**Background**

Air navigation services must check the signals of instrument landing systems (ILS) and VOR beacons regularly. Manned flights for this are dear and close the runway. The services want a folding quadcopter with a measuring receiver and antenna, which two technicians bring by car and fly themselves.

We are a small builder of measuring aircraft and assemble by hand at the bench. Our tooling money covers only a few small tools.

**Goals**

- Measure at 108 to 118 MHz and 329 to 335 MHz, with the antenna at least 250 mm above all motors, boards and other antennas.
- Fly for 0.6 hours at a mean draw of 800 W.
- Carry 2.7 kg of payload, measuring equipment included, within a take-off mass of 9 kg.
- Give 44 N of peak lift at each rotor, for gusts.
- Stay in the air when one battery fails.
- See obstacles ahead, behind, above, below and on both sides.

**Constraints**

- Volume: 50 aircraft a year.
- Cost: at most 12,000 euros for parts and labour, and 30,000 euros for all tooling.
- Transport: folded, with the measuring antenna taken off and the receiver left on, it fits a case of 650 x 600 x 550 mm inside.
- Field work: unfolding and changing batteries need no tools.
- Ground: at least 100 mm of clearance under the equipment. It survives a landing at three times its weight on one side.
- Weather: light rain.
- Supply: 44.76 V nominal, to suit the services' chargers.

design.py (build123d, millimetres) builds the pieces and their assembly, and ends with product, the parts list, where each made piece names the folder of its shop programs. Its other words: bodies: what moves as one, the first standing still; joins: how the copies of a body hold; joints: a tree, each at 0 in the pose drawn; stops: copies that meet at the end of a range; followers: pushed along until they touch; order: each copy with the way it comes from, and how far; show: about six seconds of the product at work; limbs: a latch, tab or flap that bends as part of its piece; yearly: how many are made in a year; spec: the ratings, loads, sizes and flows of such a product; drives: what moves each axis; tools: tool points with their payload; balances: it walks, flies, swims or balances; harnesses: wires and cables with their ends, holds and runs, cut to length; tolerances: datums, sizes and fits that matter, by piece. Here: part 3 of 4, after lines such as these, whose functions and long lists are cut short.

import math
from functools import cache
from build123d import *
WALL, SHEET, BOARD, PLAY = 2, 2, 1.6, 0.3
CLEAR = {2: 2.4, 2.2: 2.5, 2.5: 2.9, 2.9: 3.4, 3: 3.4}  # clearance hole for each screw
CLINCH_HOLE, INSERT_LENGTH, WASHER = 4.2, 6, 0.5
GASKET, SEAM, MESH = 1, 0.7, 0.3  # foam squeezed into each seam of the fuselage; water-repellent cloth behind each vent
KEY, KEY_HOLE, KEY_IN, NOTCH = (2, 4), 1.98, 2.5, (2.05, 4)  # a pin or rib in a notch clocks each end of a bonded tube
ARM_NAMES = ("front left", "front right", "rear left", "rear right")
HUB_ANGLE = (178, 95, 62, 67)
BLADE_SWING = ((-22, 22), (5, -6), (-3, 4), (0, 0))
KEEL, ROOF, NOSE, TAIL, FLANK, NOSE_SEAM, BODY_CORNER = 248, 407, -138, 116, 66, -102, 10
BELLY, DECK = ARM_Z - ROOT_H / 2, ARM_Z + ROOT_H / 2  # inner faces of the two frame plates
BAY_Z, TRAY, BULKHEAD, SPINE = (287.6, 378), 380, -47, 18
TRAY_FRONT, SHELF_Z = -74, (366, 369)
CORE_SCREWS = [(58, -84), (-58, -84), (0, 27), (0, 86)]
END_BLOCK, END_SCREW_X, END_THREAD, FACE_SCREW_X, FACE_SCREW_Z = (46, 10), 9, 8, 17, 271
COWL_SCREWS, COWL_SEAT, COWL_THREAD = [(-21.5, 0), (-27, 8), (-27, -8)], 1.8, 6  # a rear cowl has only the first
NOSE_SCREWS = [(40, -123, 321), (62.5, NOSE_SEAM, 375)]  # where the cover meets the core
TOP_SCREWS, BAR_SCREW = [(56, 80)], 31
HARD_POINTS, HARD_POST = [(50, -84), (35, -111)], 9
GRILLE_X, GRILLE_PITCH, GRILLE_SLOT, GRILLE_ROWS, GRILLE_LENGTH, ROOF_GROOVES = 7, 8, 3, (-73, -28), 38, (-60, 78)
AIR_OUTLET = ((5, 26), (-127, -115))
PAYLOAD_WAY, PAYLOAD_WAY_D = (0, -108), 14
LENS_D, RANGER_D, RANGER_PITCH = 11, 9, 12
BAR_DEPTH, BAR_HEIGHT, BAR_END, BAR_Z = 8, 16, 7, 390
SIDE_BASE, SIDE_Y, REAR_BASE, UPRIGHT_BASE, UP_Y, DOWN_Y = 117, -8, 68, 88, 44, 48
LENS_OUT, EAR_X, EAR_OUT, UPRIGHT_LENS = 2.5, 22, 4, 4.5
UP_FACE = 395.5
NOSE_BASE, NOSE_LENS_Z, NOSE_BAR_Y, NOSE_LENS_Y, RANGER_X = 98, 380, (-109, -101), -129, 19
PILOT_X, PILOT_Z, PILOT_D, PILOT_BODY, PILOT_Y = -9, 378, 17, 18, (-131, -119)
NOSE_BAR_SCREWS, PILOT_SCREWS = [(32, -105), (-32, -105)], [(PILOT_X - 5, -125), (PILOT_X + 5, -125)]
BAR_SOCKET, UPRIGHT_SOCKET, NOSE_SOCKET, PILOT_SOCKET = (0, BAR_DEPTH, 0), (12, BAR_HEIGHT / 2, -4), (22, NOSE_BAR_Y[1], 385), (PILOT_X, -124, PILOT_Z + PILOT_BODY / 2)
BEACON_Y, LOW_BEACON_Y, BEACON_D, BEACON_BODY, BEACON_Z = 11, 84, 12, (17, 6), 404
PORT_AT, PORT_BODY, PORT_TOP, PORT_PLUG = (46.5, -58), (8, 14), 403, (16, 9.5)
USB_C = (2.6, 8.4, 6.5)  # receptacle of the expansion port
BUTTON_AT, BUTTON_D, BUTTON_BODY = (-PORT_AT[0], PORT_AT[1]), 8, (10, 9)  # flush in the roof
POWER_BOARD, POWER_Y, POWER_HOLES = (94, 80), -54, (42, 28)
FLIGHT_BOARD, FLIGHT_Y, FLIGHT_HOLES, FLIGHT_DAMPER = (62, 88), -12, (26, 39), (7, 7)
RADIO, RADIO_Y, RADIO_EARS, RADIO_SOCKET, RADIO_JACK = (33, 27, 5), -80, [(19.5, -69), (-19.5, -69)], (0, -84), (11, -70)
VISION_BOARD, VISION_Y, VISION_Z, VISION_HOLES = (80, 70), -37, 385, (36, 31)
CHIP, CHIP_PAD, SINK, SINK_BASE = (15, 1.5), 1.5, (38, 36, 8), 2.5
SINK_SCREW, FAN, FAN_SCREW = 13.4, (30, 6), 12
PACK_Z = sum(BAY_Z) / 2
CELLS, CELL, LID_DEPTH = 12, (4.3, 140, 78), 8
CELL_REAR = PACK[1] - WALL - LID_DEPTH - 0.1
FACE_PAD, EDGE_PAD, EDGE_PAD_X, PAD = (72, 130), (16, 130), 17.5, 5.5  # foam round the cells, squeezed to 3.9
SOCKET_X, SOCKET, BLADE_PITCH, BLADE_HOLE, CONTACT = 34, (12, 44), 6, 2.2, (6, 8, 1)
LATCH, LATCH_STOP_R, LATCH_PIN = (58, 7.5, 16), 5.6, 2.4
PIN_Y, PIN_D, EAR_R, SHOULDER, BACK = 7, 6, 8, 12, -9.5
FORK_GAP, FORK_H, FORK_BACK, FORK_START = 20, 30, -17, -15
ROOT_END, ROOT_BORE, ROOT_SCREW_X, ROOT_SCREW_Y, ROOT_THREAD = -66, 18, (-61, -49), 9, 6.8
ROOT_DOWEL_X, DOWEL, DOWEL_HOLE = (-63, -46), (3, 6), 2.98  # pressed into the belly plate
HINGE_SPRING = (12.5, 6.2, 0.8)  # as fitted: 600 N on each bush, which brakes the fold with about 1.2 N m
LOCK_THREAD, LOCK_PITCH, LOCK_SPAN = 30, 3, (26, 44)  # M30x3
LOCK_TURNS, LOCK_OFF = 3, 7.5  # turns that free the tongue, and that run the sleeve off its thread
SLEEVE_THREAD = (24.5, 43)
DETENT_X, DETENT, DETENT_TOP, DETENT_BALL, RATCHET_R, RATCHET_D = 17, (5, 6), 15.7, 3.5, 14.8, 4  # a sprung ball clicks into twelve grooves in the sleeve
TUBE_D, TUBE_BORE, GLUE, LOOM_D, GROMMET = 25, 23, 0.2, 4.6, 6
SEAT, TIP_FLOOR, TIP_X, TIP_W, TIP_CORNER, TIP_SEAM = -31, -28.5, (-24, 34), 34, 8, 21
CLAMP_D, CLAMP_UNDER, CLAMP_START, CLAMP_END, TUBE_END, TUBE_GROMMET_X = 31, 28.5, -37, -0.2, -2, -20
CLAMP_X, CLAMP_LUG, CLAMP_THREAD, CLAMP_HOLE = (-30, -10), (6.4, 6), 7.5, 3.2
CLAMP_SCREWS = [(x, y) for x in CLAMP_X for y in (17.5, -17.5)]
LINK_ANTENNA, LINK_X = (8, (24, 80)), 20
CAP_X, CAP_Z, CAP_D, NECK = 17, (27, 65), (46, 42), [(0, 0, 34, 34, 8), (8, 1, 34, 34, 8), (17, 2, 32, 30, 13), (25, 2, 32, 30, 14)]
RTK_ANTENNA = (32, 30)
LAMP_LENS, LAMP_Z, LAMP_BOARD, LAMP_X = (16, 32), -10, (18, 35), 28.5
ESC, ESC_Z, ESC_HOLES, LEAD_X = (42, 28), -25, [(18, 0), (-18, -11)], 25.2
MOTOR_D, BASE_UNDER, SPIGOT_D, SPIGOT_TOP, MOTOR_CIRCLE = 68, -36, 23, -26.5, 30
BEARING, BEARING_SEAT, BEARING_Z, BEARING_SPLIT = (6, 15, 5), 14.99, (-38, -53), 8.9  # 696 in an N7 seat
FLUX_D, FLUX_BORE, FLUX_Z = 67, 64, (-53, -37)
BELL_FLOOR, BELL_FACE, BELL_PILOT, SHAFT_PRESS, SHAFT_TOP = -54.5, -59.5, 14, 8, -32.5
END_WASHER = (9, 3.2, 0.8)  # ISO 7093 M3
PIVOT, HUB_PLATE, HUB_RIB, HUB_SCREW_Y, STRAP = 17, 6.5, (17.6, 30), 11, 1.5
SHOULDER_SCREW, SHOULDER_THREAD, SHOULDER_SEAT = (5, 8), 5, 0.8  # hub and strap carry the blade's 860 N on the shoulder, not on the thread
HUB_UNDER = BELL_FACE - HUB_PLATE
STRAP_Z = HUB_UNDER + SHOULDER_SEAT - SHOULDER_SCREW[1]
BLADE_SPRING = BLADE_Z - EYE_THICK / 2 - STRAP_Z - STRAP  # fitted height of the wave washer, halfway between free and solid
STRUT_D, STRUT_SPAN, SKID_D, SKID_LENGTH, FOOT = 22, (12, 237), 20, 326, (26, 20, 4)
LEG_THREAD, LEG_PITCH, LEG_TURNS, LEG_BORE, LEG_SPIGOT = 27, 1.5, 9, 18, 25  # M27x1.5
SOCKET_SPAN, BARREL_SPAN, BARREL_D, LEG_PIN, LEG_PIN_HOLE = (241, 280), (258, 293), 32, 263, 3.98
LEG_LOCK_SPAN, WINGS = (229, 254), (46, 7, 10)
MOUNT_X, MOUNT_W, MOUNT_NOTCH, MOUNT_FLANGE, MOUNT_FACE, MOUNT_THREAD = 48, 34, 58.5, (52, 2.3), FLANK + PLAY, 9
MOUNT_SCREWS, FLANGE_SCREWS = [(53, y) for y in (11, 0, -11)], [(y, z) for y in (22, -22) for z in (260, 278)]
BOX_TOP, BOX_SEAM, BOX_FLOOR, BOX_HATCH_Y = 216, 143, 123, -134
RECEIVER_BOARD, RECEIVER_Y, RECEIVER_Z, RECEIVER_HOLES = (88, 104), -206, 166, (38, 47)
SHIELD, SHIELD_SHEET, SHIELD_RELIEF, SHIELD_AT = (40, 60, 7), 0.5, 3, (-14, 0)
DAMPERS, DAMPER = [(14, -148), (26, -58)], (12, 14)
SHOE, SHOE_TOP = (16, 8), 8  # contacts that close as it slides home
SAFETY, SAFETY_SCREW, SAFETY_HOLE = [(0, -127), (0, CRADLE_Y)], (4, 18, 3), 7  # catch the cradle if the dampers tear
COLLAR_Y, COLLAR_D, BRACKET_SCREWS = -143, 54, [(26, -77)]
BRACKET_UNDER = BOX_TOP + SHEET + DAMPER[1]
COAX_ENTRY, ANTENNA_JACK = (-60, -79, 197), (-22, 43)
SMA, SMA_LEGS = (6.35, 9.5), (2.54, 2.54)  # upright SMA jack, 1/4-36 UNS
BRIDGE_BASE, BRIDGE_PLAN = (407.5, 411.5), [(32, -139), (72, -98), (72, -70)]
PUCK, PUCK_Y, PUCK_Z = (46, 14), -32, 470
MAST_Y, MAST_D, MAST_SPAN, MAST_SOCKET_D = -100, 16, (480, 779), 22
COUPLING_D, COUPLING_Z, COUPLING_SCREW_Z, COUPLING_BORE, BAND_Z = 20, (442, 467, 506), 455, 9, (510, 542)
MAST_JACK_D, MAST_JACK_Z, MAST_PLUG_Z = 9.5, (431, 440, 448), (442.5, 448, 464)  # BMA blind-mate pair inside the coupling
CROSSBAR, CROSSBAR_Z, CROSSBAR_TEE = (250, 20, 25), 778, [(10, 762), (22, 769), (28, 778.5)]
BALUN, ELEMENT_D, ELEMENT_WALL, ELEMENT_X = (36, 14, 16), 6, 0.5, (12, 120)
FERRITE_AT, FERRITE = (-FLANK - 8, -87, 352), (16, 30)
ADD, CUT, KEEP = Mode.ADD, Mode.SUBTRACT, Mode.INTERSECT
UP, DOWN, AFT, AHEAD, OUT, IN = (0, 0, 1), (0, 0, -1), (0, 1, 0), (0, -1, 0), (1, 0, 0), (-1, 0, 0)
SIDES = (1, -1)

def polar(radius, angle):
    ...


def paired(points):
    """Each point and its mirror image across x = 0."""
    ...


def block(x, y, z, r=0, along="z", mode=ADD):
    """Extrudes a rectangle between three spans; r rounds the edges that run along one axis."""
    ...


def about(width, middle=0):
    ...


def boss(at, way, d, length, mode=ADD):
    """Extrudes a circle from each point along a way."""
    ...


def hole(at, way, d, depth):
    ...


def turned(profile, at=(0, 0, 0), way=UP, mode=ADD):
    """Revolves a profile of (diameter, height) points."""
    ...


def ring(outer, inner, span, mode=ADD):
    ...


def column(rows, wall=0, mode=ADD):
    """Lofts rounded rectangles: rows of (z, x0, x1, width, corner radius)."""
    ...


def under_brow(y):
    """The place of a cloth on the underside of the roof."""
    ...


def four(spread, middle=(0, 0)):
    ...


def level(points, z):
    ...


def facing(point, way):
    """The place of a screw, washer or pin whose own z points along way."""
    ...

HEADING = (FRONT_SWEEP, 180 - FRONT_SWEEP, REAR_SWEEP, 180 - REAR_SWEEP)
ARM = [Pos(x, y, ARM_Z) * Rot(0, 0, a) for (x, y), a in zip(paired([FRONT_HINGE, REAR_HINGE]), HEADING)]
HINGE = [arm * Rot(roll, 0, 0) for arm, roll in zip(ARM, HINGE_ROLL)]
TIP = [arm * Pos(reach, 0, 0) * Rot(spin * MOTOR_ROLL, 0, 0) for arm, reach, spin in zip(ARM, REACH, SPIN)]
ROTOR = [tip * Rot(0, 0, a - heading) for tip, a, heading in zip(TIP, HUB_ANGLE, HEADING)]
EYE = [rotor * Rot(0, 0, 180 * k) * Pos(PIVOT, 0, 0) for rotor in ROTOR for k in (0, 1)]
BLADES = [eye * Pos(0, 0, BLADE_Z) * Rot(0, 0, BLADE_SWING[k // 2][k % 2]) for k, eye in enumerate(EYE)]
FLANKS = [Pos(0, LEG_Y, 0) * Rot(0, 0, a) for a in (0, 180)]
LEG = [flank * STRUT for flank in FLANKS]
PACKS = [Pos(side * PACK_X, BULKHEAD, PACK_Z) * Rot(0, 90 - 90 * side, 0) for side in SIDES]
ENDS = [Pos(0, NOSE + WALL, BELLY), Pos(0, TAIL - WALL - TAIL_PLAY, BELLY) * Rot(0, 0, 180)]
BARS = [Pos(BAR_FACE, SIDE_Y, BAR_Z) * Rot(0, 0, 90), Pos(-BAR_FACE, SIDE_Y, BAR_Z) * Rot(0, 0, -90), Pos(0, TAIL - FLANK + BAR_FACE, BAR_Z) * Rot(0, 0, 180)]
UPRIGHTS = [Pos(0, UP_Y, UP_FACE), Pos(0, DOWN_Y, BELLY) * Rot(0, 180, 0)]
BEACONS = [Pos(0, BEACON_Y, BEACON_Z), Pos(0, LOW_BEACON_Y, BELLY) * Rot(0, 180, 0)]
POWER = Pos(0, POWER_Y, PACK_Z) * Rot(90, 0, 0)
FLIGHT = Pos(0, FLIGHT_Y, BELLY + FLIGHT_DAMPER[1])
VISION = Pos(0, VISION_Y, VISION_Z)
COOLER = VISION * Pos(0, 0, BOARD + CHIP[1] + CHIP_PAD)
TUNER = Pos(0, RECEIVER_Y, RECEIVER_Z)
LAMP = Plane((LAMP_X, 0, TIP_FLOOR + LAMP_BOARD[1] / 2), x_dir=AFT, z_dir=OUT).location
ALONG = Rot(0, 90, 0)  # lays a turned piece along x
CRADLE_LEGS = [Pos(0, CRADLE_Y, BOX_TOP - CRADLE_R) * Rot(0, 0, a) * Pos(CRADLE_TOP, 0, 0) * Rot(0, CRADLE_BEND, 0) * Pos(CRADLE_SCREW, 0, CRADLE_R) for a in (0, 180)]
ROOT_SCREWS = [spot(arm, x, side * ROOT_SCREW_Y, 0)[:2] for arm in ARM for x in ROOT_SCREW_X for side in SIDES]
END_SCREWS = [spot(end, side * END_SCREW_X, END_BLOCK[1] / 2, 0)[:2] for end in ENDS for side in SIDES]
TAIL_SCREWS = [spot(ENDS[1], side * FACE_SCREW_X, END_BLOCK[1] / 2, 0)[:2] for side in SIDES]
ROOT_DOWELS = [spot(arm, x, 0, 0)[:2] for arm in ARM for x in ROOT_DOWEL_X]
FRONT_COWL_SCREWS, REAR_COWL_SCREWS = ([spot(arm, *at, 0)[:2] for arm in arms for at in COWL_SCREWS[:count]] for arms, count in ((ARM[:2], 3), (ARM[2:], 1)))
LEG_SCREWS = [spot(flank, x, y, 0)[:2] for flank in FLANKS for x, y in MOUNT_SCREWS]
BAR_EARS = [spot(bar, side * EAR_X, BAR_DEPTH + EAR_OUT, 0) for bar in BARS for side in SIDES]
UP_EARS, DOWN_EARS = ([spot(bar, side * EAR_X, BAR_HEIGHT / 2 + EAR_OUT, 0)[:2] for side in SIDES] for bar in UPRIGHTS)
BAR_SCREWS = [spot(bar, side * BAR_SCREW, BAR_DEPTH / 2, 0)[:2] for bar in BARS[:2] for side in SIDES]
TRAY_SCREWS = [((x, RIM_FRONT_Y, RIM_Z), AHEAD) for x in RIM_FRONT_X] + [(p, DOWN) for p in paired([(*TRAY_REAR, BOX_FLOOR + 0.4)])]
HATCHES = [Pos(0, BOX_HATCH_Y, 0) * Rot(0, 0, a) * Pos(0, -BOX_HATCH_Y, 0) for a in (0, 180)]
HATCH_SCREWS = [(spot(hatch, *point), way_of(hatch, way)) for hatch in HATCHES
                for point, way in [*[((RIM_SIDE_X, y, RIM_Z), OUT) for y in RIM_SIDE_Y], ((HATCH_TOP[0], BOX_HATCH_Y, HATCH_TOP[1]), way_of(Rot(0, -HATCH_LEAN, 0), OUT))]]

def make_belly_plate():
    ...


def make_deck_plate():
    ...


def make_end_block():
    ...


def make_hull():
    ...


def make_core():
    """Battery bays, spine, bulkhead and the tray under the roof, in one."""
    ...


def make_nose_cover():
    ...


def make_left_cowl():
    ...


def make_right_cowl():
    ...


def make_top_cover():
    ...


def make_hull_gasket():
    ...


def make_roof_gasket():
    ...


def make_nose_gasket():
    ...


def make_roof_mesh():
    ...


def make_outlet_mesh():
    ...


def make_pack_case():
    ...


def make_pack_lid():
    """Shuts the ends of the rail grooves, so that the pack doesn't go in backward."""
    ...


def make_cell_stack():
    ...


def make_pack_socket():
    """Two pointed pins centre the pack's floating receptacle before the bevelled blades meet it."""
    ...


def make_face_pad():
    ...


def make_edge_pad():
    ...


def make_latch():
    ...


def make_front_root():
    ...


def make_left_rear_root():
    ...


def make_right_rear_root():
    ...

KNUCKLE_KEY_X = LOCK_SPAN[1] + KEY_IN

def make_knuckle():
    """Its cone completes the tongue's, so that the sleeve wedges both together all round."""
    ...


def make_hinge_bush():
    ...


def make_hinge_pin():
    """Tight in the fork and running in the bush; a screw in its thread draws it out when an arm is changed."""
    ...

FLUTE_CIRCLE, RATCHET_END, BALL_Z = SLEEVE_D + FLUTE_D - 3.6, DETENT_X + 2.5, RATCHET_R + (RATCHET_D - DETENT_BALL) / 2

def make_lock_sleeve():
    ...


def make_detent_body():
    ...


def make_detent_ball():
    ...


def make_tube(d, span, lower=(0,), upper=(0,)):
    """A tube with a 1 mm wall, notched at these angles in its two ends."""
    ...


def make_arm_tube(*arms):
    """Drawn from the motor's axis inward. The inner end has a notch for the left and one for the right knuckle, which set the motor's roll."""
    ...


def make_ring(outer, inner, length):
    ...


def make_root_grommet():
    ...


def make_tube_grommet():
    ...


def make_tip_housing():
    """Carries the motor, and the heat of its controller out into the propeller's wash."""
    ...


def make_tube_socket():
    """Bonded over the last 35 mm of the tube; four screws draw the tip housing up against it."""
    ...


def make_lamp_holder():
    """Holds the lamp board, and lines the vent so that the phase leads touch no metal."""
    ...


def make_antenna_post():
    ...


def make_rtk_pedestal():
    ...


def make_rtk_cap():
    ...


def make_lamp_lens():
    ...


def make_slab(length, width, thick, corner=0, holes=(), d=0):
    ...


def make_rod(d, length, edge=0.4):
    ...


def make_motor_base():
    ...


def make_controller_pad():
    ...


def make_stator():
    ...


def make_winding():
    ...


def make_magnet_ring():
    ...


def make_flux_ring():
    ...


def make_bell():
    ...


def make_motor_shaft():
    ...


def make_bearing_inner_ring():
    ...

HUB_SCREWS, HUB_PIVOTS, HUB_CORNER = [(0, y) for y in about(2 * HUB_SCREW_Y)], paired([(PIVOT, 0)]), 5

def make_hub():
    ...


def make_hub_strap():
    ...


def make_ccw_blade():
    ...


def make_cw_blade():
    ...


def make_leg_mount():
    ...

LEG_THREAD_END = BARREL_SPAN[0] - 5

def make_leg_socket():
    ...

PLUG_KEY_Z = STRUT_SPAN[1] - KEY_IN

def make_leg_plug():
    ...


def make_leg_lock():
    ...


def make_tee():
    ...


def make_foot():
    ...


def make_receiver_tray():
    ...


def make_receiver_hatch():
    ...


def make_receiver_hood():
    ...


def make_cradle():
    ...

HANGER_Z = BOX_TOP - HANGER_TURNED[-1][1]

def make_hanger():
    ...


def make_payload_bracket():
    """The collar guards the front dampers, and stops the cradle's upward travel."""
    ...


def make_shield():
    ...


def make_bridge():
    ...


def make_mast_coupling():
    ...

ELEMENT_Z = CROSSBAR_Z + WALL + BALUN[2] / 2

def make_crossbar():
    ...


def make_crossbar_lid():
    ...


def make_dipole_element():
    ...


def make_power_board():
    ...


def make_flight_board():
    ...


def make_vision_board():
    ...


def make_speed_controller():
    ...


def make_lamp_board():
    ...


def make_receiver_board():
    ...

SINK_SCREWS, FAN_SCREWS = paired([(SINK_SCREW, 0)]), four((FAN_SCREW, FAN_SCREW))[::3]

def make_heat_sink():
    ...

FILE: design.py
# ---------------------------------------------------------------- bought units
def lens_barrel(at, way, d, length):
    turned([(0, 0), (d, 0), (d, length), (d - 2, length), (d - 4, length - 1), (0, length - 0.4)], at, way)


def camera_socket(at, out):
    """Mouth of a four-way JST SH socket."""
    with Locations(Plane(at, x_dir=OUT, z_dir=out)):
        Box(5.2, 3, 2.6, align=(Align.CENTER, Align.CENTER, Align.MAX), mode=CUT)


def make_expansion_port():
    with BuildPart() as port:
        block(*[about(size) for size in PORT_BODY], (TRAY - PORT_TOP, 0), 2)
        block(about(USB_C[0]), about(USB_C[1]), (-USB_C[2], 0), 1.2, mode=CUT)
    return port.part


def make_port_plug():
    reach, height = PORT_PLUG
    with BuildPart() as plug:
        block(about(USB_C[0] + 0.02), about(USB_C[1] + 0.02), (0.3 - USB_C[2], 0), 1.2)  # gripped by the receptacle's springs
        block(about(6.5), about(12), (0, height), 2)
        block((-3.25, reach - 6), about(12), about(7, height), 2, "x")
        boss((0, 0, height), OUT, 5.5, reach)
    return plug.part


def make_vision_bar(base):
    """Stereo pair and infrared ranger, looking toward -y."""
    with BuildPart() as bar:
        block(about(base + 2 * BAR_END), (0, BAR_DEPTH), about(BAR_HEIGHT), 3, "y")
        for side in SIDES:
            lens_barrel((side * base / 2, 0, 0), AHEAD, LENS_D, LENS_OUT)
            lens_barrel((side * RANGER_PITCH / 2, 0, 0), AHEAD, RANGER_D, LENS_OUT)
            block(about(8, side * EAR_X), (1, BAR_DEPTH + 2 * EAR_OUT), (-WALL, 0), 3)
        hole(paired([(EAR_X, BAR_DEPTH + EAR_OUT, 0)]), DOWN, CLEAR[2.2], WALL)
        hole(paired([(BAR_SCREW, BAR_DEPTH / 2, BAR_HEIGHT / 2)]), DOWN, 2, 5)
        camera_socket(BAR_SOCKET, AFT)
    return bar.part


def make_upright_vision_bar():
    with BuildPart() as bar:
        block(about(UPRIGHT_BASE + 2 * BAR_END), about(BAR_HEIGHT), (-BAR_DEPTH, 0), 3)
        for side in SIDES:
            lens_barrel((side * UPRIGHT_BASE / 2, 0, 0), UP, LENS_D, UPRIGHT_LENS)
            lens_barrel((side * RANGER_PITCH / 2, 0, 0), UP, RANGER_D, UPRIGHT_LENS)
            block(about(8, side * EAR_X), (0, BAR_HEIGHT / 2 + 2 * EAR_OUT), (-WALL, 0), 3)
        hole(paired([(EAR_X, BAR_HEIGHT / 2 + EAR_OUT, 0)]), DOWN, CLEAR[2.2], WALL)
        camera_socket(UPRIGHT_SOCKET, AFT)
    return bar.part


def make_nose_vision_bar():
    z = (SHELF_Z[1], 2 * NOSE_LENS_Z - SHELF_Z[1])
    with BuildPart() as bar:
        block(about(NOSE_BASE + 12), NOSE_BAR_Y, z, 4, "y")
        block(about(RANGER_D + 5, RANGER_X), (PILOT_Y[0], NOSE_BAR_Y[0]), z, 2, "y")
        for side in SIDES:
            lens_barrel((side * NOSE_BASE / 2, NOSE_BAR_Y[0], NOSE_LENS_Z), AHEAD, LENS_D, NOSE_BAR_Y[0] - NOSE_LENS_Y)
            lens_barrel((RANGER_X, PILOT_Y[0], NOSE_LENS_Z + side * RANGER_PITCH / 2), AHEAD, RANGER_D, 8)
        hole(level(NOSE_BAR_SCREWS, z[0]), UP, 2, 6)
        camera_socket(NOSE_SOCKET, AFT)
    return bar.part


def make_pilot_camera():
    with BuildPart() as camera:
        block(about(PILOT_BODY, PILOT_X), PILOT_Y, about(PILOT_BODY, PILOT_Z), 1.5, "y")
        lens_barrel((PILOT_X, PILOT_Y[0], PILOT_Z), AHEAD, PILOT_D, 9)
        hole(level(PILOT_SCREWS, SHELF_Z[1]), UP, 2, 6)
        camera_socket(PILOT_SOCKET, UP)
    return camera.part


def make_beacon():
    with BuildPart() as beacon:
        turned([(0, -BEACON_BODY[1]), (BEACON_BODY[0], -BEACON_BODY[1]), (BEACON_BODY[0], 0), (BEACON_D, 0), (BEACON_D, 11, 4.5), (0, 11)])
    return beacon.part


def make_power_button():
    with BuildPart() as button:
        turned([(0, -BUTTON_BODY[1]), (BUTTON_BODY[0], -BUTTON_BODY[1]), (BUTTON_BODY[0], 0), (BUTTON_D, 0), (BUTTON_D, ROOF - PORT_TOP, 0.5), (0, ROOF - PORT_TOP)])
    return button.part


def make_fan():
    size, thick = FAN
    with BuildPart() as fan:
        block(about(size), about(size), (0, thick), 2.5)
        ring(size - 3, 13, (0, thick), CUT)
        with Locations((0, 0, thick / 2)), PolarLocations(size / 4 + 2, 7):
            Box(8, 6, 0.7, rotation=(35, 0, 0))
        with Locations((0, 0, 0.4)), PolarLocations(size / 4 + 2.5, 4, 45):
            Box(10, 1.5, 0.8)
        hole(level(four((FAN_SCREW, FAN_SCREW)), 0), UP, CLEAR[2], thick)
        hole(level(four((FAN_SCREW, FAN_SCREW)), thick), DOWN, 4.2, WALL)
    return fan.part


def make_puck():
    size, height = PUCK
    with BuildPart() as puck:
        column([(z, -w / 2, w / 2, w, 6) for z, w in ((0, size), (height - 5, size), (height, size - 7))])
        hole(paired([(15, 0, 0)]), UP, 3, 6)
        with Locations((0, 0, height)), GridLocations(9, 1, 3, 1):
            Box(2, size - 14, 1.6, mode=CUT)
    return puck.part


def make_antenna_jack():
    with BuildPart() as jack:
        block(about(7), about(7), (0, 1.6))
        boss((0, 0, 0), UP, *SMA)
        boss(level([(0, 0), *four(SMA_LEGS)], 0), DOWN, 1.3, 3.8)
        hole((0, 0, SMA[1]), DOWN, 4.6, 1.9)
    return jack.part


def make_antenna_socket():
    with BuildPart() as socket:
        turned([(0, -9), (4.5, -9), (4.5, -WALL - 2), (9.5, -WALL - 2), (9.5, -WALL), (SMA[0], -WALL), SMA, (4.6, SMA[1]), (4.6, SMA[1] - 1.9), (0, SMA[1] - 1.9)])
    return socket.part


def make_mast_jack():
    foot, seat, mouth = MAST_JACK_Z
    with BuildPart() as jack:
        turned([(0, foot), (MAST_JACK_D, foot), (MAST_JACK_D, seat), (12, seat), (12, seat + 1.5), (8.4, seat + 1.5), (8.4, mouth - 0.6), (7.6, mouth), (7, mouth), (5.35, mouth - 1), (5.35, seat + 2), (0, seat + 2)])
    return jack.part


def make_mast_plug():
    tip, face, top = MAST_PLUG_Z
    with BuildPart() as plug:
        turned([(0, tip), (4.5, tip), (5.3, tip + 0.5), (5.3, face), (COUPLING_BORE - 0.1, face), (COUPLING_BORE - 0.1, top), (0, top)])
    return plug.part


def make_shoe_pins():
    with BuildPart() as shoe:
        block(*map(about, SHOE), (0.2, SHEET), 1)
        block(about(SHOE[0] + 4), about(SHOE[1] + 4), (SHEET, SHOE_TOP), 2)
        for x in (-4.5, -1.5, 1.5, 4.5):
            turned([(0, -0.2), (1.5, -0.2, 0.5), (1.5, 1), (0, 1)], (x, 0, 0))
    return shoe.part


def make_shoe_pads():
    with BuildPart() as shoe:
        block(*map(about, SHOE), (-WALL, -0.2), 1)
        block(about(SHOE[0] + 4), about(SHOE[1] + 4), (-2 * WALL, -WALL), 2)
    return shoe.part


def make_radio():
    with BuildPart() as radio:
        block(about(RADIO[0]), about(RADIO[1], RADIO_Y), (0, RADIO[2]), 1)
        block(about(2 * RADIO_EARS[0][0] + 5), about(5, RADIO_EARS[0][1]), (0, WALL), 2)
        hole(level(RADIO_EARS, 0), UP, CLEAR[2], WALL)
        block(about(9, RADIO_SOCKET[0]), about(4.4, RADIO_SOCKET[1]), (RADIO[2] - 3.1, RADIO[2]), mode=CUT)
        boss(paired([(*RADIO_JACK, RADIO[2])]), UP, 2, 1.2)
    return radio.part


def make_balun():
    with BuildPart() as balun:
        block(*[about(size) for size in BALUN], 2)
        for side in SIDES:
            hole((side * ELEMENT_X[0], 0, 0), (side, 0, 0), ELEMENT_D + 0.1, BALUN[0])
    return balun.part


def make_ferrite():
    d, length = FERRITE
    with BuildPart() as ferrite:
        block(about(d), about(d), about(length), 5)
        chamfer(ferrite.edges().filter_by(Plane.XY), 2)
        hole((0, 0, -length / 2), UP, 2.6, length)
    return ferrite.part


def make_damper(d, height, stud=0):
    with BuildPart() as damper:
        turned([(0, 0), (d, 0), (d, 1.5), (d - 1.5, height / 2), (d, height - 1.5), (d, height), (0, height)])
        hole((0, 0, height), DOWN, 3, 5)
        if stud:
            boss((0, 0, 0), DOWN, 3, stud)
        else:
            hole((0, 0, 0), UP, 3, 5)
    return damper.part


def make_payload_grommet():
    with BuildPart() as grommet:
        lip = PAYLOAD_WAY_D + 3
        turned([(2.5, -1.5), (lip, -1.5), (lip, 0), (PAYLOAD_WAY_D, 0), (PAYLOAD_WAY_D, SHEET), (lip, SHEET), (lip, SHEET + 1.5), (2.5, SHEET + 1.5)])
    return grommet.part


def make_clinch_nut():
    with BuildPart() as nut:
        turned([(3, -0.9), (CLINCH_HOLE, -0.9), (CLINCH_HOLE, 0), (6.3, 0), (6.3, 1.5), (3, 1.5)])
    return nut.part


def make_thin_nut(d=3, flats=5.5):  # ISO 4035 M3, or the nut of an SMA jack
    with BuildPart() as nut:
        with BuildSketch():
            RegularPolygon(flats / 2, 6, major_radius=False)
            Circle(d / 2, mode=CUT)
        extrude(amount=1.5)
    return nut.part


def make_screw(shank, head, key):
    """Shank and head as (diameter, height) points, with a hexagon socket."""
    top = head[-1][1]
    with BuildPart() as screw:
        turned([(0, shank[0][1]), *shank, *head, (0, top)])
        with BuildSketch(Plane.XY.offset(top)):
            RegularPolygon(key / 2, 6, major_radius=False)
        extrude(amount=-0.55 * top, mode=CUT)
    return screw.part


@cache
def button_screw(length):  # ISO 7380 M3
    return make_screw([(2.3, -length), (3, 0.36 - length), (3, 0)], [(5.7, 0), (5.7, 0.25), (5.2, 0.66), (2.6, 1.65)], 2)


@cache
def cap_screw(length):  # ISO 4762 M2
    return make_screw([(1.5, -length), (2, 0.24 - length), (2, 0)], [(3.8, 0), (3.8, 1.8), (3.5, 2)], 1.5)


@cache
def tapping_screw(d, length):
    return make_screw([(0.2 * d, -length), (d, 0.8 * d - length), (d, 0)], [(1.9 * d, 0), (1.9 * d, 0.48 * d), (1.25 * d, 0.83 * d)], 0.7 * d)

@cache
def shoulder_screw():
    d, length = SHOULDER_SCREW[0] - 0.02, SHOULDER_SCREW[1]  # shoulder f9
    return make_screw([(3.2, -length - SHOULDER_THREAD), (4, 0.4 - length - SHOULDER_THREAD), (4, -length), (d, -length), (d, 0)], [(9, 0), (9, 2), (8, 2.5)], 3)


def safety_screw():
    d, length, tip = SAFETY_SCREW
    return make_screw([(2.3, -length - tip), (3, 0.36 - length - tip), (3, -length), (d, -length), (d, 0)], [(9, 0), (9, 2), (8, 2.5)], 2.5)


if __name__ == "__main__":
    def placed(piece, places):
        return [place * piece for place in places]

    def upright(points, z, way=UP):
        return [facing((x, y, z), way) for x, y in points]

    def each(frames, *places):
        return [frame * place for frame in frames for place in places]

    small_screw, long_screw, large_screw = tapping_screw(2.2, 6.5), tapping_screw(2.2, 9.5), tapping_screw(2.9, 9.5)
    with BuildPart() as small_insert:
        ring(4, 3, (-INSERT_LENGTH, 0))
    with BuildPart() as large_insert:
        ring(5, 4, (-INSERT_LENGTH, 0))
    mast, cells = Pos(0, MAST_Y, 0), Pos(0, CELL_REAR - CELL[1] / 2, 0)
    latch = Pos(0, TAIL, PACK_Z) * Rot(-90, 0, 0)
    tube_pins = [*each(HINGE, facing((KNUCKLE_KEY_X, TUBE_D / 2, 0), AHEAD)), *each(LEG, facing((STRUT_D / 2, 0, PLUG_KEY_Z), IN)), mast * facing((0, COUPLING_D / 2, MAST_SPAN[0] + KEY_IN), AHEAD)]
    assembly = Compound(children=[
        Pos(0, 0, BELLY - SHEET) * make_belly_plate(),  # Belly plate-1
        Pos(0, 0, DECK) * make_deck_plate(),  # Deck plate-1
        *placed(make_end_block(), ENDS),  # End block
        *placed(make_front_root(), HINGE[:2]),  # Front root
        HINGE[2] * make_left_rear_root(),  # Left rear root-1
        HINGE[3] * make_right_rear_root(),  # Right rear root-1
        *placed(button_screw(8), upright(ROOT_SCREWS + END_SCREWS, BELLY - SHEET, DOWN) + upright(ROOT_SCREWS + END_SCREWS, DECK + SHEET)),  # Frame screw
        *placed(make_clinch_nut(), upright(paired(BRACKET_SCREWS), BELLY) + upright(CORE_SCREWS, DECK, DOWN) + upright(SAFETY, BOX_TOP + SHEET)),  # Clinch nut
        *placed(make_rod(*DOWEL, 0.3), upright(ROOT_DOWELS, BELLY - SHEET)),  # Root dowel
        Location() * make_hull(),  # Hull-1
        *placed(button_screw(12), upright(TAIL_SCREWS, KEEL, DOWN)),  # Tail screw
        Location() * make_core(),  # Core-1
        *placed(button_screw(8), upright(CORE_SCREWS, BAY_Z[0] + 1)),  # Core screw
        Location() * make_nose_cover(),  # Nose cover-1
        *placed(long_screw, [facing((x, y - 4, z), AHEAD) for x, y, z in paired(NOSE_SCREWS)]),  # Nose screw
        Location() * make_top_cover(),  # Top cover-1
        *placed(small_screw, upright(paired(TOP_SCREWS), BAR_Z + BAR_HEIGHT / 2 + WALL)),  # Top screw
        *placed(cap_screw(6), upright(BAR_SCREWS, BAR_Z + BAR_HEIGHT / 2 + WALL)),  # Roof screw
        *placed(small_insert.part, upright(paired(HARD_POINTS), BRIDGE_BASE[0])),  # Hard point
        Location() * make_left_cowl(),  # Left cowl-1
        Location() * make_right_cowl(),  # Right cowl-1
        *placed(cap_screw(6), upright(FRONT_COWL_SCREWS + REAR_COWL_SCREWS, DECK + COWL_SEAT)),  # Cowl screw
        Pos(0, 0, DECK) * make_hull_gasket(),  # Hull gasket-1
        Pos(0, 0, TRAY) * make_roof_gasket(),  # Roof gasket-1
        Pos(0, NOSE_SEAM + SEAM, 0) * Rot(90, 0, 0) * make_nose_gasket(),  # Nose gasket-1
        *placed(make_roof_mesh(), map(under_brow, GRILLE_ROWS)),  # Roof mesh
        under_brow(sum(AIR_OUTLET[1]) / 2) * make_outlet_mesh(),  # Outlet mesh-1

        POWER * make_power_board(),  # Power board-1
        *placed(make_pack_socket(), [Pos(x, BULKHEAD, PACK_Z) for x in (SOCKET_X, -SOCKET_X)]),  # Pack socket
        *placed(small_screw, each([POWER], *upright(four(POWER_HOLES), BOARD)) + each([VISION], *upright(four(VISION_HOLES), BOARD))),  # Board screw
        FLIGHT * make_flight_board(),  # Flight board-1
        *placed(make_damper(*FLIGHT_DAMPER, 4), upright(four(FLIGHT_HOLES, (0, FLIGHT_Y)), BELLY)),  # Board damper
        *placed(make_thin_nut(), upright(four(FLIGHT_HOLES, (0, FLIGHT_Y)), BELLY - SHEET, DOWN)),  # Damper nut
        *placed(button_screw(6), each([FLIGHT], *upright(four(FLIGHT_HOLES), BOARD))),  # Flight board screw
        Pos(0, 0, BELLY) * make_radio(),  # Link radio-1
        *placed(cap_screw(4), upright(RADIO_EARS, BELLY + WALL)),  # Radio screw
        VISION * make_vision_board(),  # Vision board-1
        VISION * Pos(0, 0, BOARD) * make_slab(CHIP[0], *CHIP),  # Vision processor-1
        COOLER * Pos(0, 0, -CHIP_PAD) * make_slab(CHIP[0], CHIP[0], CHIP_PAD),  # Processor pad-1
        COOLER * make_heat_sink(),  # Heat sink-1
        *placed(make_ring(4.5, 2.3, CHIP[1] + CHIP_PAD), each([VISION], *upright(SINK_SCREWS, BOARD))),  # Sink spacer
        *placed(cap_screw(8), each([VISION], *upright(SINK_SCREWS, 0, DOWN))),  # Sink screw
        COOLER * Pos(0, 0, SINK[2]) * make_fan(),  # Fan-1
        *placed(cap_screw(8), each([COOLER], *upright(FAN_SCREWS, SINK[2] + FAN[1] - WALL))),  # Fan screw
        Location() * make_nose_vision_bar(),  # Nose vision bar-1
        Location() * make_pilot_camera(),  # Pilot camera-1
        *placed(cap_screw(8), upright(NOSE_BAR_SCREWS + PILOT_SCREWS, SHELF_Z[0], DOWN)),  # Shelf screw
        *placed(make_vision_bar(SIDE_BASE), BARS[:2]),  # Side vision bar
        BARS[2] * make_vision_bar(REAR_BASE),  # Rear vision bar-1
        *placed(make_upright_vision_bar(), UPRIGHTS),  # Upright vision bar
        *placed(small_screw, [Pos(p) for p in BAR_EARS] + upright(UP_EARS, UP_FACE)),  # Camera screw
        *placed(cap_screw(4), upright(DOWN_EARS, BELLY + WALL)),  # Belly camera screw
        *placed(make_beacon(), BEACONS),  # Beacon
        Pos(*PORT_AT, PORT_TOP) * make_expansion_port(),  # Expansion port-1
        Pos(*PORT_AT, PORT_TOP) * make_port_plug(),  # Port plug-1
        Pos(*BUTTON_AT, PORT_TOP) * make_power_button(),  # Power button-1

        *placed(make_pack_case(), PACKS),  # Pack case
        *placed(make_pack_lid(), PACKS),  # Pack lid
        *placed(make_cell_stack(), PACKS),  # Cell stack
        *placed(make_face_pad(), each(PACKS, *[cells * Rot(0, a, 0) * Pos(0, 0, CELLS * CELL[0] / 2 - 0.2) for a in (90, -90)])),  # Face pad
        *placed(make_edge_pad(), each(PACKS, *[cells * Rot(0, a, 0) * Pos(x, 0, CELL[2] / 2) for a in (0, 180) for x in about(2 * EDGE_PAD_X)])),  # Edge pad
        latch * make_latch(),  # Latch-1
        latch * large_insert.part,  # Latch insert-1
        latch * Pos(0, 0, LATCH[1]) * make_ring(9, 5.3, SHOULDER_SCREW[1] - LATCH[1]),  # Latch washer-1
        latch * Pos(0, 0, SHOULDER_SCREW[1]) * shoulder_screw(),  # Latch screw-1

        *placed(make_knuckle(), HINGE),  # Knuckle
        *placed(make_hinge_bush(), each(HINGE, *[facing((0, PIN_Y, side * (FORK_GAP / 2 - HINGE_SPRING[2])), (0, 0, -side)) for side in SIDES])),  # Hinge bush
        *placed(make_ring(*HINGE_SPRING), each(HINGE, *[facing((0, PIN_Y, side * FORK_GAP / 2), (0, 0, -side)) for side in SIDES])),  # Hinge spring
        *placed(make_hinge_pin(), each(HINGE, *[facing((0, PIN_Y, side * FORK_H / 2), (0, 0, -side)) for side in SIDES])),  # Hinge pin
        *placed(make_lock_sleeve(), each(HINGE, ALONG)),  # Lock sleeve
        *placed(make_detent_body(), each(HINGE, Pos(DETENT_X, 0, DETENT_TOP))),  # Detent body
        *placed(make_detent_ball(), each(HINGE, Pos(DETENT_X, 0, BALL_Z))),  # Detent ball
        *placed(make_arm_tube(0, 1), each(TIP[:2], ALONG)),  # Front tube
        *placed(make_arm_tube(2, 3), each(TIP[2:], ALONG)),  # Rear tube
        *placed(make_root_grommet(), each(ARM, Pos(ROOT_END, 0, 0) * ALONG)),  # Root grommet
        *placed(make_tube_grommet(), each(TIP, Pos(TUBE_GROMMET_X, 0, 0) * ALONG)),  # Tube grommet
        *placed(make_tip_housing(), TIP),  # Tip housing
        *placed(make_tube_socket(), TIP),  # Tube socket
        *placed(make_rod(*KEY, 0.2), tube_pins),  # Tube pin
        *placed(make_lamp_holder(), TIP),  # Lamp holder
        *placed(make_antenna_post(), TIP[:2]),  # Antenna post
        *placed(make_rod(LINK_ANTENNA[0], LINK_ANTENNA[1][1] - LINK_ANTENNA[1][0]), each(TIP[:2], Pos(LINK_X, 0, LINK_ANTENNA[1][0]))),  # Link antenna
        *placed(make_rtk_pedestal(), TIP[2:]),  # RTK pedestal
        *placed(make_rod(*RTK_ANTENNA, 1), each(TIP[2:], Pos(CAP_X, 0, CAP_Z[0] + 2))),  # RTK antenna
        *placed(make_rtk_cap(), each(TIP[2:], Pos(CAP_X, 0, CAP_Z[0]))),  # RTK cap
        *placed(button_screw(12), each(TIP, *upright(CLAMP_SCREWS, CLAMP_LUG[1]))),  # Clamp screw
        *placed(make_speed_controller(), each(TIP, Pos(0, 0, ESC_Z))),  # Speed controller
        *placed(make_controller_pad(), each(TIP, Pos(0, 0, SPIGOT_TOP))),  # Controller pad
        *placed(cap_screw(6), each(TIP, *upright(ESC_HOLES, ESC_Z + BOARD))),  # Controller screw
        *placed(make_lamp_board(), each(TIP, LAMP)),  # Lamp board
        *placed(make_lamp_lens(), each(TIP, Plane((TIP_X[1] - WALL, 0, LAMP_Z), x_dir=AFT, z_dir=OUT).location)),  # Lamp lens

        *placed(make_motor_base(), TIP),  # Motor base
        *placed(button_screw(8), each(TIP, *upright([polar(MOTOR_CIRCLE / 2, 45 + 90 * k) for k in range(4)], TIP_FLOOR))),  # Motor screw
        *placed(make_stator(), TIP),  # Stator
        *placed(make_winding(), TIP),  # Winding
        *placed(make_ring(BEARING[1], BEARING_SPLIT + 0.1, BEARING[2]), each(TIP, *[Pos(0, 0, z) for z in BEARING_Z])),  # Bearing outer ring
        *placed(make_bearing_inner_ring(), each(ROTOR, *[Pos(0, 0, z) for z in BEARING_Z])),  # Bearing inner ring
        *placed(make_motor_shaft(), ROTOR),  # Motor shaft
        *placed(make_bell(), ROTOR),  # Bell
        *placed(make_flux_ring(), each(ROTOR, Pos(0, 0, FLUX_Z[0]))),  # Flux ring
        *placed(make_magnet_ring(), ROTOR),  # Magnet ring
        *placed(make_ring(8.6, 6.1, WASHER), each(ROTOR, Pos(0, 0, SHAFT_TOP - WASHER))),  # Preload washer
        *placed(make_ring(*END_WASHER), each(ROTOR, Pos(0, 0, SHAFT_TOP))),  # Shaft washer
        *placed(button_screw(6), each(ROTOR, Pos(0, 0, SHAFT_TOP + END_WASHER[2]))),  # Shaft screw
        *placed(make_hub(), ROTOR),  # Hub
        *placed(make_hub_strap(), each(ROTOR, Pos(0, 0, STRAP_Z))),  # Hub strap
        *placed(button_screw(18), each(ROTOR, *upright(HUB_SCREWS, STRAP_Z, DOWN))),  # Hub screw
        *placed(shoulder_screw(), each(EYE, facing((0, 0, STRAP_Z), DOWN))),  # Blade screw
        *placed(make_ring(14, 5.2, WASHER), each(EYE, Pos(0, 0, HUB_UNDER - WASHER))),  # Blade washer
        *placed(make_ring(11, 5.3, BLADE_SPRING), each(EYE, Pos(0, 0, STRAP_Z + STRAP))),  # Blade spring washer
        *placed(make_cw_blade(), BLADES[:2] + BLADES[6:]),  # CW blade
        *placed(make_ccw_blade(), BLADES[2:6]),  # CCW blade

        *placed(make_leg_mount(), FLANKS),  # Leg mount
        *placed(button_screw(10), upright(LEG_SCREWS, BELLY - SHEET, DOWN) + upright(LEG_SCREWS, DECK + SHEET)),  # Mount screw
        *placed(long_screw, each(FLANKS, *[facing((MOUNT_FACE + MOUNT_FLANGE[1], y, z), OUT) for y, z in FLANGE_SCREWS])),  # Flange screw
        *placed(make_leg_socket(), LEG),  # Leg socket
        *placed(make_rod(4, 24), each(LEG, facing((0, -12, LEG_PIN), AFT))),  # Leg pin
        *placed(make_leg_plug(), LEG),  # Leg plug
        *placed(make_leg_lock(), LEG),  # Leg lock
        *placed(make_tube(STRUT_D, STRUT_SPAN), LEG),  # Strut
        *placed(make_tee(), LEG),  # Tee
        *placed(make_ring(SKID_D, SKID_D - 2, SKID_LENGTH), each(LEG, facing((0, -SKID_LENGTH / 2, 0), AFT))),  # Skid
        *placed(make_foot(), each(LEG, *[facing((0, side * SKID_LENGTH / 2, 0), (0, side, 0)) for side in SIDES])),  # Foot

        Location() * make_payload_bracket(),  # Payload bracket-1
        *placed(button_screw(12), [facing(p, AHEAD) for p in paired([(FACE_SCREW_X, NOSE - 4, FACE_SCREW_Z)])]),  # Bracket nose screw
        *placed(button_screw(25), upright(paired(BRACKET_SCREWS), BRACKET_UNDER, DOWN)),  # Bracket belly screw
        Pos(*PAYLOAD_WAY, BELLY - SHEET) * make_payload_grommet(),  # Payload grommet-1
        *placed(make_damper(*DAMPER), upright(paired(DAMPERS), BOX_TOP + SHEET)),  # Payload damper
        *placed(button_screw(8), upright(paired(DAMPERS), BRACKET_UNDER + 4)),  # Damper screw
        *placed(make_hanger(), upright(paired(DAMPERS), HANGER_Z)),  # Hanger
        *placed(button_screw(10), upright(paired(DAMPERS), HANGER_Z, DOWN)),  # Hanger screw
        *placed(safety_screw(), upright(SAFETY, BOX_TOP + SHEET + 1.5 + SAFETY_SCREW[1])),  # Safety screw
        Pos(*PAYLOAD_WAY, BOX_TOP) * make_shoe_pins(),  # Shoe pins-1
        Pos(*PAYLOAD_WAY, BOX_TOP) * make_shoe_pads(),  # Shoe pads-1
        Pos(0, 0, BOX_TOP) * make_cradle(),  # Cradle-1
        *placed(button_screw(8), each(CRADLE_LEGS, Pos(0, 0, SHEET))),  # Cradle screw
        *placed(small_insert.part, CRADLE_LEGS),  # Cradle insert
        Location() * make_receiver_hood(),  # Receiver hood-1
        Location() * make_receiver_tray(),  # Receiver tray-1
        *placed(small_screw, [facing(*screw) for screw in TRAY_SCREWS + HATCH_SCREWS]),  # Rim screw
        *placed(make_receiver_hatch(), HATCHES),  # Receiver hatch
        TUNER * make_receiver_board(),  # Receiver board-1
        TUNER * Pos(*SHIELD_AT, BOARD) * make_shield(),  # Shield-1
        TUNER * Pos(*ANTENNA_JACK, BOARD) * make_antenna_jack(),  # Antenna jack-1
        Pos(COAX_ENTRY) * make_antenna_socket(),  # Antenna socket-1
        Pos(COAX_ENTRY) * make_thin_nut(SMA[0], 8),  # Socket nut-1
        *placed(large_screw, each([TUNER], *upright(four(RECEIVER_HOLES), 0, DOWN))),  # Receiver screw

        Location() * make_bridge(),  # Bridge-1
        *placed(button_screw(10), upright(paired(HARD_POINTS), BRIDGE_BASE[1])),  # Bridge screw
        Pos(0, PUCK_Y, PUCK_Z) * make_puck(),  # Satellite antenna-1
        *placed(button_screw(8), upright(paired([(15, PUCK_Y)]), PUCK_Z - 4, DOWN)),  # Antenna screw
        mast * make_mast_coupling(),  # Mast coupling-1
        mast * facing((0, -MAST_SOCKET_D / 2 - GLUE, COUPLING_SCREW_Z), AHEAD) * button_screw(6),  # Coupling screw-1
        mast * make_mast_jack(),  # Mast jack-1
        mast * make_mast_plug(),  # Mast plug-1
        mast * make_tube(MAST_D, MAST_SPAN, [90]),  # Mast-1
        mast * Pos(0, 0, BAND_Z[0]) * make_ring(MAST_D + 1.2, MAST_D + 0.04, BAND_Z[1] - BAND_Z[0]),  # Mast sleeve-1
        mast * make_crossbar(),  # Crossbar-1
        mast * Pos(0, 0, CROSSBAR_Z + CROSSBAR[2] - WALL) * make_crossbar_lid(),  # Crossbar lid-1
        mast * Pos(0, 0, ELEMENT_Z) * make_balun(),  # Balun-1
        *placed(make_dipole_element(), [facing((side * ELEMENT_X[0], MAST_Y, ELEMENT_Z), (side, 0, 0)) for side in SIDES]),  # Dipole element
        Pos(FERRITE_AT) * make_ferrite(),  # Ferrite-1
    ])


# ---------------------------------------------------------------- pieces
def thread(d, pitch, start, end, male=False):
    return {"male": male, "d": d, "pitch": pitch, "from": list(start), "to": list(end)}


def tapped(d, pitch, points, z):
    return [thread(d, pitch, (x, y, z[0]), (x, y, z[1])) for x, y in points]


def made(names, material, finish, **more):
    return {name: {"folder": name.lower().replace(" ", "_"), "material": material, "finish": finish, **more} for name in names.split(", ")}


def bought(name, finish, material, grams, **more):
    return {"bought": name, "finish": finish, "material": material, "grams": grams, **more}


def standard(names, size, finish="blackened steel"):
    return {name: {"bought": size, "finish": finish} for name in names.split(", ")}


GREY, BLACK, CARBON, ANODISED = "#45484f plastic", "#202226 plastic", "#2b2d32 plastic", "#2e3035 anodised"
ALLOY, HARD_ALLOY = "aluminium 6061-T6", "aluminium 7075-T6"
WOUND_STATOR = "frameless brushless motor stator 6009, 24 slots, wound for 130 rpm/V, 48 V 700 W"
PIECES = {
    **made("Hull, Core, Nose cover, Top cover, Left cowl, Right cowl", "PA12", GREY),  # at this number they are sintered and sealed
    **made("Leg mount, Tip housing, Tube socket", "aluminium A356", "#34363c paint"),
    **made("Hull gasket, Roof gasket, Nose gasket, Face pad, Edge pad, Root grommet, Tube grommet", "foam", "black rubber"),  # closed-cell EPDM
    **made("Roof mesh, Outlet mesh", "fabric", "black fabric"),  # woven polyester, water-repellent: it passes air and sheds rain
    **made("Lamp holder, Antenna post, RTK pedestal, RTK cap, Tee, Pack case, Pack lid, Latch", "PA12", CARBON),
    **made("Payload bracket, Bridge, Crossbar, Crossbar lid", "PA12", BLACK),
    **made("Receiver hood", "PA12", "#1c66b8 paint"),
    **made("Receiver tray, Receiver hatch", "PA12", "white paint"),
    **made("CW blade, CCW blade", "PA6-GF30", GREY),
    **made("Lock sleeve", "PA6-GF30", BLACK, threads=[thread(LOCK_THREAD, LOCK_PITCH, (0, 0, SLEEVE_THREAD[0]), (0, 0, SLEEVE_THREAD[1]))]),
    **made("Leg lock", "PA6-GF30", CARBON, threads=[thread(LEG_THREAD, LEG_PITCH, (0, 0, LEG_LOCK_SPAN[1]), (0, 0, SOCKET_SPAN[0]))]),
    **made("Hinge bush", "phosphor bronze", "bronze"),
    **made("Hinge pin, Motor shaft", "stainless steel 420", "stainless steel"),
    **made("Lamp lens", "acrylic", "clear"),
    **made("Foot", "rubber EPDM", "black rubber"),
    **made("Belly plate, Deck plate, End block, Leg plug, Mast coupling", ALLOY, "aluminium"),
    **made("Motor base, Bell, Hub, Hub strap", ALLOY, ANODISED),
    **made("Leg socket", ALLOY, ANODISED, threads=[thread(LEG_THREAD, LEG_PITCH, (0, 0, SOCKET_SPAN[0]), (0, 0, LEG_THREAD_END), True)]),
    **made("Front root, Left rear root, Right rear root", HARD_ALLOY, ANODISED),
    **made("Knuckle", HARD_ALLOY, ANODISED, threads=[thread(LOCK_THREAD, LOCK_PITCH, (LOCK_SPAN[1], 0, 0), (LOCK_SPAN[0], 0, 0), True)]),
    **made("Cradle", "aluminium 5052-H32", "black paint"),
    **made("Heat sink", "aluminium 6063-T6", "aluminium"),
    **made("Hanger", "stainless steel 303", "stainless steel"),
    **made("Flux ring", "mild steel S235", "blackened steel"),  # black-passivated zinc
    **made("Shield", "nickel silver", "nickel silver"),
    **made("Dipole element", "brass C260", "brass"),
    **made("Power board, Flight board, Vision board, Speed controller, Lamp board, Receiver board", "FR4", "green plastic"),
    **standard("Frame screw, Core screw, Motor screw, Damper screw, Antenna screw", "ISO7380 M3x8"),
    **standard("Flight board screw, Shaft screw, Coupling screw", "ISO7380 M3x6"),
    **standard("Bridge screw, Mount screw, Hanger screw", "ISO7380 M3x10"),
    **standard("Tail screw, Clamp screw", "ISO7380 M3x12"),
    **standard("Cradle screw", "ISO7380 M3x8", "stainless steel"),
    **standard("Bracket nose screw", "ISO7380 M3x12", "stainless steel"),
    **standard("Hub screw", "ISO7380 M3x18"),
    **standard("Bracket belly screw", "ISO7380 M3x25"),
    **standard("Belly camera screw, Radio screw", "ISO4762 M2x4"),
    **standard("Roof screw, Cowl screw, Controller screw", "ISO4762 M2x6"),
    **standard("Shelf screw, Fan screw, Sink screw", "ISO4762 M2x8"),
    **standard("Top screw, Board screw, Camera screw, Rim screw", "TAPPING 2.2x6.5"),
    **standard("Nose screw, Flange screw", "TAPPING 2.2x9.5"),
    **standard("Receiver screw", "TAPPING 2.9x9.5"),
    **standard("Clinch nut", "CLINCH M3", "stainless steel"),
    **standard("Hard point, Cradle insert", "INSERT M3x6", "brass"),
    **standard("Latch insert", "INSERT M4x6", "brass"),
    **standard("Tube pin", "ISO2338 2x4", "stainless steel"),
    **standard("Root dowel", "ISO2338 3x6", "stainless steel"),
    **standard("Leg pin", "ISO2338 4x24", "stainless steel"),
    **standard("Damper nut", "ISO4035 M3", "stainless steel"),
    "Shaft washer": bought("large washer ISO 7093, 3.2 x 9 x 0.8", "stainless steel", "stainless steel 304", 0.35),
    **standard("Bearing outer ring, Bearing inner ring", "BEARING 696", "steel"),
    **{name: bought("shoulder screw 5 x 8, M4 x 5, low head", "stainless steel", "stainless steel 304", 2.8,
                    threads=[thread(4, 0.7, (0, 0, -SHOULDER_SCREW[1]), (0, 0, -SHOULDER_SCREW[1] - SHOULDER_THREAD), True)]) for name in ("Blade screw", "Latch screw")},
    "Safety screw": bought("shoulder screw 4 x 18, M3 x 3, head 9", "stainless steel", "stainless steel 304", 3.1, threads=[thread(3, 0.5, (0, 0, -SAFETY_SCREW[1]), (0, 0, -sum(SAFETY_SCREW[1:])), True)]),
    **{name: bought("spring ball plunger, smooth body 5 x 6, ball 3.5, stroke 1, 10 to 20 N", "stainless steel", "stainless steel 420", grams) for name, grams in (("Detent body", 0.6), ("Detent ball", 0.2))},
    "Hinge spring": bought("disc spring washer DIN 2093 A 12.5 x 6.2 x 0.7, 1.0 free", "stainless steel", "stainless spring steel 301", 0.5),  # all spring washers are drawn flat, at their fitted height
    "Blade spring washer": bought("wave spring washer 5.3 x 11 of 0.2 strip, 1.2 free, 40 N fitted", "stainless steel", "stainless spring steel 301", 0.12),
    "Latch washer": bought("wave spring washer 5.3 x 9 of 0.25 strip, 0.9 free, 80 N fitted", "stainless steel", "stainless spring steel 301", 0.1),
    "Preload washer": bought("wave spring washer 6.1 x 8.6, 0.9 free", "stainless steel", "stainless spring steel 301", 0.1),
    "Blade washer": bought("PTFE thrust washer 5.2 x 14 x 0.5", "white plastic", "PTFE", 0.15),
    "Stator": bought(WOUND_STATOR, "#8fa860 paint", "electrical steel M270-35A", 68),
    "Winding": bought(WOUND_STATOR, "copper", "copper", 42),
    "Magnet ring": bought("frameless brushless motor rotor magnets, 28 poles, N45SH, 64 x 60.8 x 10", "nickel", "neodymium", 21),
    "Front tube": bought("roll-wrapped carbon tube 25 x 23 x 274, cut and notched", CARBON, "carbon fibre", 32),
    "Rear tube": bought("roll-wrapped carbon tube 25 x 23 x 239, cut and notched", CARBON, "carbon fibre", 28),
    "Strut": bought("roll-wrapped carbon tube 22 x 20 x 225, cut and notched", CARBON, "carbon fibre", 23),
    "Skid": bought("roll-wrapped carbon tube 20 x 18 x 326", CARBON, "carbon fibre", 30),
    "Mast": bought("glass-epoxy tube 16 x 14 x 299, cut and notched", BLACK, "glass fibre", 27),
    "Mast sleeve": bought("adhesive heat-shrink sleeve 19/6 x 32", "#c09a2a plastic", "polyolefin", 1),
    "Cell stack": bought("Li-ion battery 12S 44.76 V 5970 mAh 267 Wh, with protection board, thermistor, heater and blade receptacle", "aluminium", "lithium cells", 1228),
    "Pack socket": bought("battery blade connector, 5 way with guide pins, 60 V, 40 A a blade", "black plastic", "PBT-GF30 V0", 8),
    "Vision processor": bought("vision processor with stacked DRAM, BGA 15 x 15, 4 W", "black plastic", "epoxy", 1),
    "Link radio": bought("OFDM command and video radio module 2.4/5.8 GHz, shielded, two U.FL, UART and USB, 5 V 3 W", "aluminium", "aluminium", 12),
    "Processor pad": bought("thermal pad 15 x 15 x 2", "#5aa0dc rubber", "silicone", 1.3),  # drawn squeezed to 1.5
    "Controller pad": bought("thermal pad, ring 22 x 15 x 2 with a 6 mm gap", "#5aa0dc rubber", "silicone", 1.2),  # drawn squeezed to 1.5
    "Sink spacer": bought("nylon spacer 2.3 x 4.5 x 3", "white plastic", "PA6", 0.03),
    "Fan": bought("fan 30 x 30 x 6, 5 V 0.5 W", "black plastic", "PBT-GF30", 5),
    "Nose vision bar": bought("stereo depth camera with infrared ranger, 98 mm base, USB, 5 V 1.5 W", "#101114 paint", "aluminium", 34, threads=tapped(2, 0.4, NOSE_BAR_SCREWS, (SHELF_Z[1], SHELF_Z[1] + 6))),
    "Pilot camera": bought("pilot camera 1080p, USB, 5 V 1 W", "#101114 paint", "aluminium", 12, threads=tapped(2, 0.4, PILOT_SCREWS, (SHELF_Z[1], SHELF_Z[1] + 6))),
    **{name: bought(f"stereo depth camera with infrared ranger, {base} mm base, USB, 5 V 1.5 W", "#101114 paint", "aluminium", grams, threads=tapped(2, 0.4, paired([(BAR_SCREW, BAR_DEPTH / 2)]), (BAR_HEIGHT / 2, BAR_HEIGHT / 2 - 5)))
       for name, base, grams in (("Side vision bar", SIDE_BASE, 28), ("Rear vision bar", REAR_BASE, 20))},
    "Upright vision bar": bought("stereo depth camera with infrared ranger, 88 mm base, USB, 5 V 1.5 W", "#101114 paint", "aluminium", 23),
    "Beacon": bought("LED anti-collision beacon 5 V 0.5 W", "white plastic", "PC", 4),
    "Expansion port": bought("sealed USB-C panel socket with lead", "black plastic", "PBT-GF30", 4),
    "Power button": bought("sealed momentary push button switch 8 mm with leads, 24 V 50 mA", "black plastic", "PBT-GF30", 2),
    "Port plug": bought("angled USB-C plug, moulded on its lead", "black plastic", "PVC", 3),
    "Link antenna": bought("sleeve dipole antenna 2.4/5.8 GHz with coax lead", "brass", "brass", 5),
    "RTK antenna": bought("active GNSS helix antenna L1/L2 32 x 30 with coax lead", "#d8d2b8 plastic", "FR4", 16),
    "Satellite antenna": bought("GNSS timing receiver with patch antenna, USB lead, 5 V 0.4 W", CARBON, "PC", 38, threads=tapped(3, 0.5, paired([(15, 0)]), (0, 6))),
    "Balun": bought("potted ferrite balun with loading coils, 108 to 336 MHz, 50 ohm", "black plastic", "ferrite", 14),
    "Antenna jack": bought("SMA jack, upright, for a board, 50 ohm", "brass", "brass", 1.5),  # inside the receiver: takes the jumper from the socket in its wall

    "Antenna socket": bought("SMA bulkhead jack, crimped on RG316, 50 ohm", "brass", "brass", 3, threads=[thread(SMA[0], 0.706, (0, 0, 0), (0, 0, SMA[1]), True)]),
    "Socket nut": bought("SMA panel nut 1/4-36", "brass", "brass", 0.3, threads=tapped(SMA[0], 0.706, [(0, 0)], (0, 1.5))),
    "Mast jack": bought("BMA blind-mate coaxial jack, crimped on RG316, 50 ohm", "brass", "brass", 5),
    "Mast plug": bought("BMA blind-mate coaxial plug, crimped on RG316, 50 ohm", "brass", "brass", 5),
    "Shoe pins": bought("sealed pogo pin connector, 4 way, 30 V 2 A, with leads", "black plastic", "PBT-GF30", 3),
    "Shoe pads": bought("sealed pogo target connector, 4 way, 30 V 2 A, with leads", "black plastic", "PBT-GF30", 1.5),
    "Ferrite": bought("self-adhesive snap-on ferrite 16 x 30", "black plastic", "ferrite", 16),
    "Board damper": bought("silicone bobbin damper 7 x 7, M3 stud and socket", "#5aa0dc rubber", "silicone", 1, threads=[thread(3, 0.5, (0, 0, 0), (0, 0, -4), True), *tapped(3, 0.5, [(0, 0)], (FLIGHT_DAMPER[1], FLIGHT_DAMPER[1] - 5))]),
    "Payload damper": bought("silicone bobbin damper 12 x 14, M3 sockets", "black rubber", "silicone", 4, threads=tapped(3, 0.5, [(0, 0)], (0, 5)) + tapped(3, 0.5, [(0, 0)], (DAMPER[1], DAMPER[1] - 5))),
    "Payload grommet": bought("split rubber grommet 14 x 2.5", "black rubber", "rubber EPDM", 1),
}


def copies(name, last, first=1):
    return [f"{name}-{n}" for n in range(first, last + 1)]


def share(name, k, count):
    """The copies that belong to arm or leg k."""
    return copies(name, (k + 1) * count, k * count + 1)


ARMS = range(4)
ROOTS = ["Front root-1", "Front root-2", "Left rear root-1", "Right rear root-1"]
TUBES = copies("Front tube", 2) + copies("Rear tube", 2)
TIP_COVERS = copies("Antenna post", 2) + copies("RTK pedestal", 2)
ANTENNAS = copies("Link antenna", 2) + copies("RTK antenna", 2)
BLADE_NAMES = copies("CW blade", 2) + copies("CCW blade", 4) + copies("CW blade", 4, 3)

# ---------------------------------------------------------------- bodies, joins and joints
STOW = (10, -10, -32, 32)  # the folded blades lie this far outboard of their arm
stowed = [{f"{name} rotor": (HEADING[k] + STOW[k] + 90 - HUB_ANGLE[k] + 180) % 360 - 180, f"{name} blade 1": 90 - BLADE_SWING[k][0], f"{name} blade 2": -90 - BLADE_SWING[k][1],
           f"{name} lock": 360 * LOCK_TURNS} for k, name in enumerate(ARM_NAMES)]
bodies, joins, joints, stops, drives, followers = {"airframe": []}, [], [], [], [], []
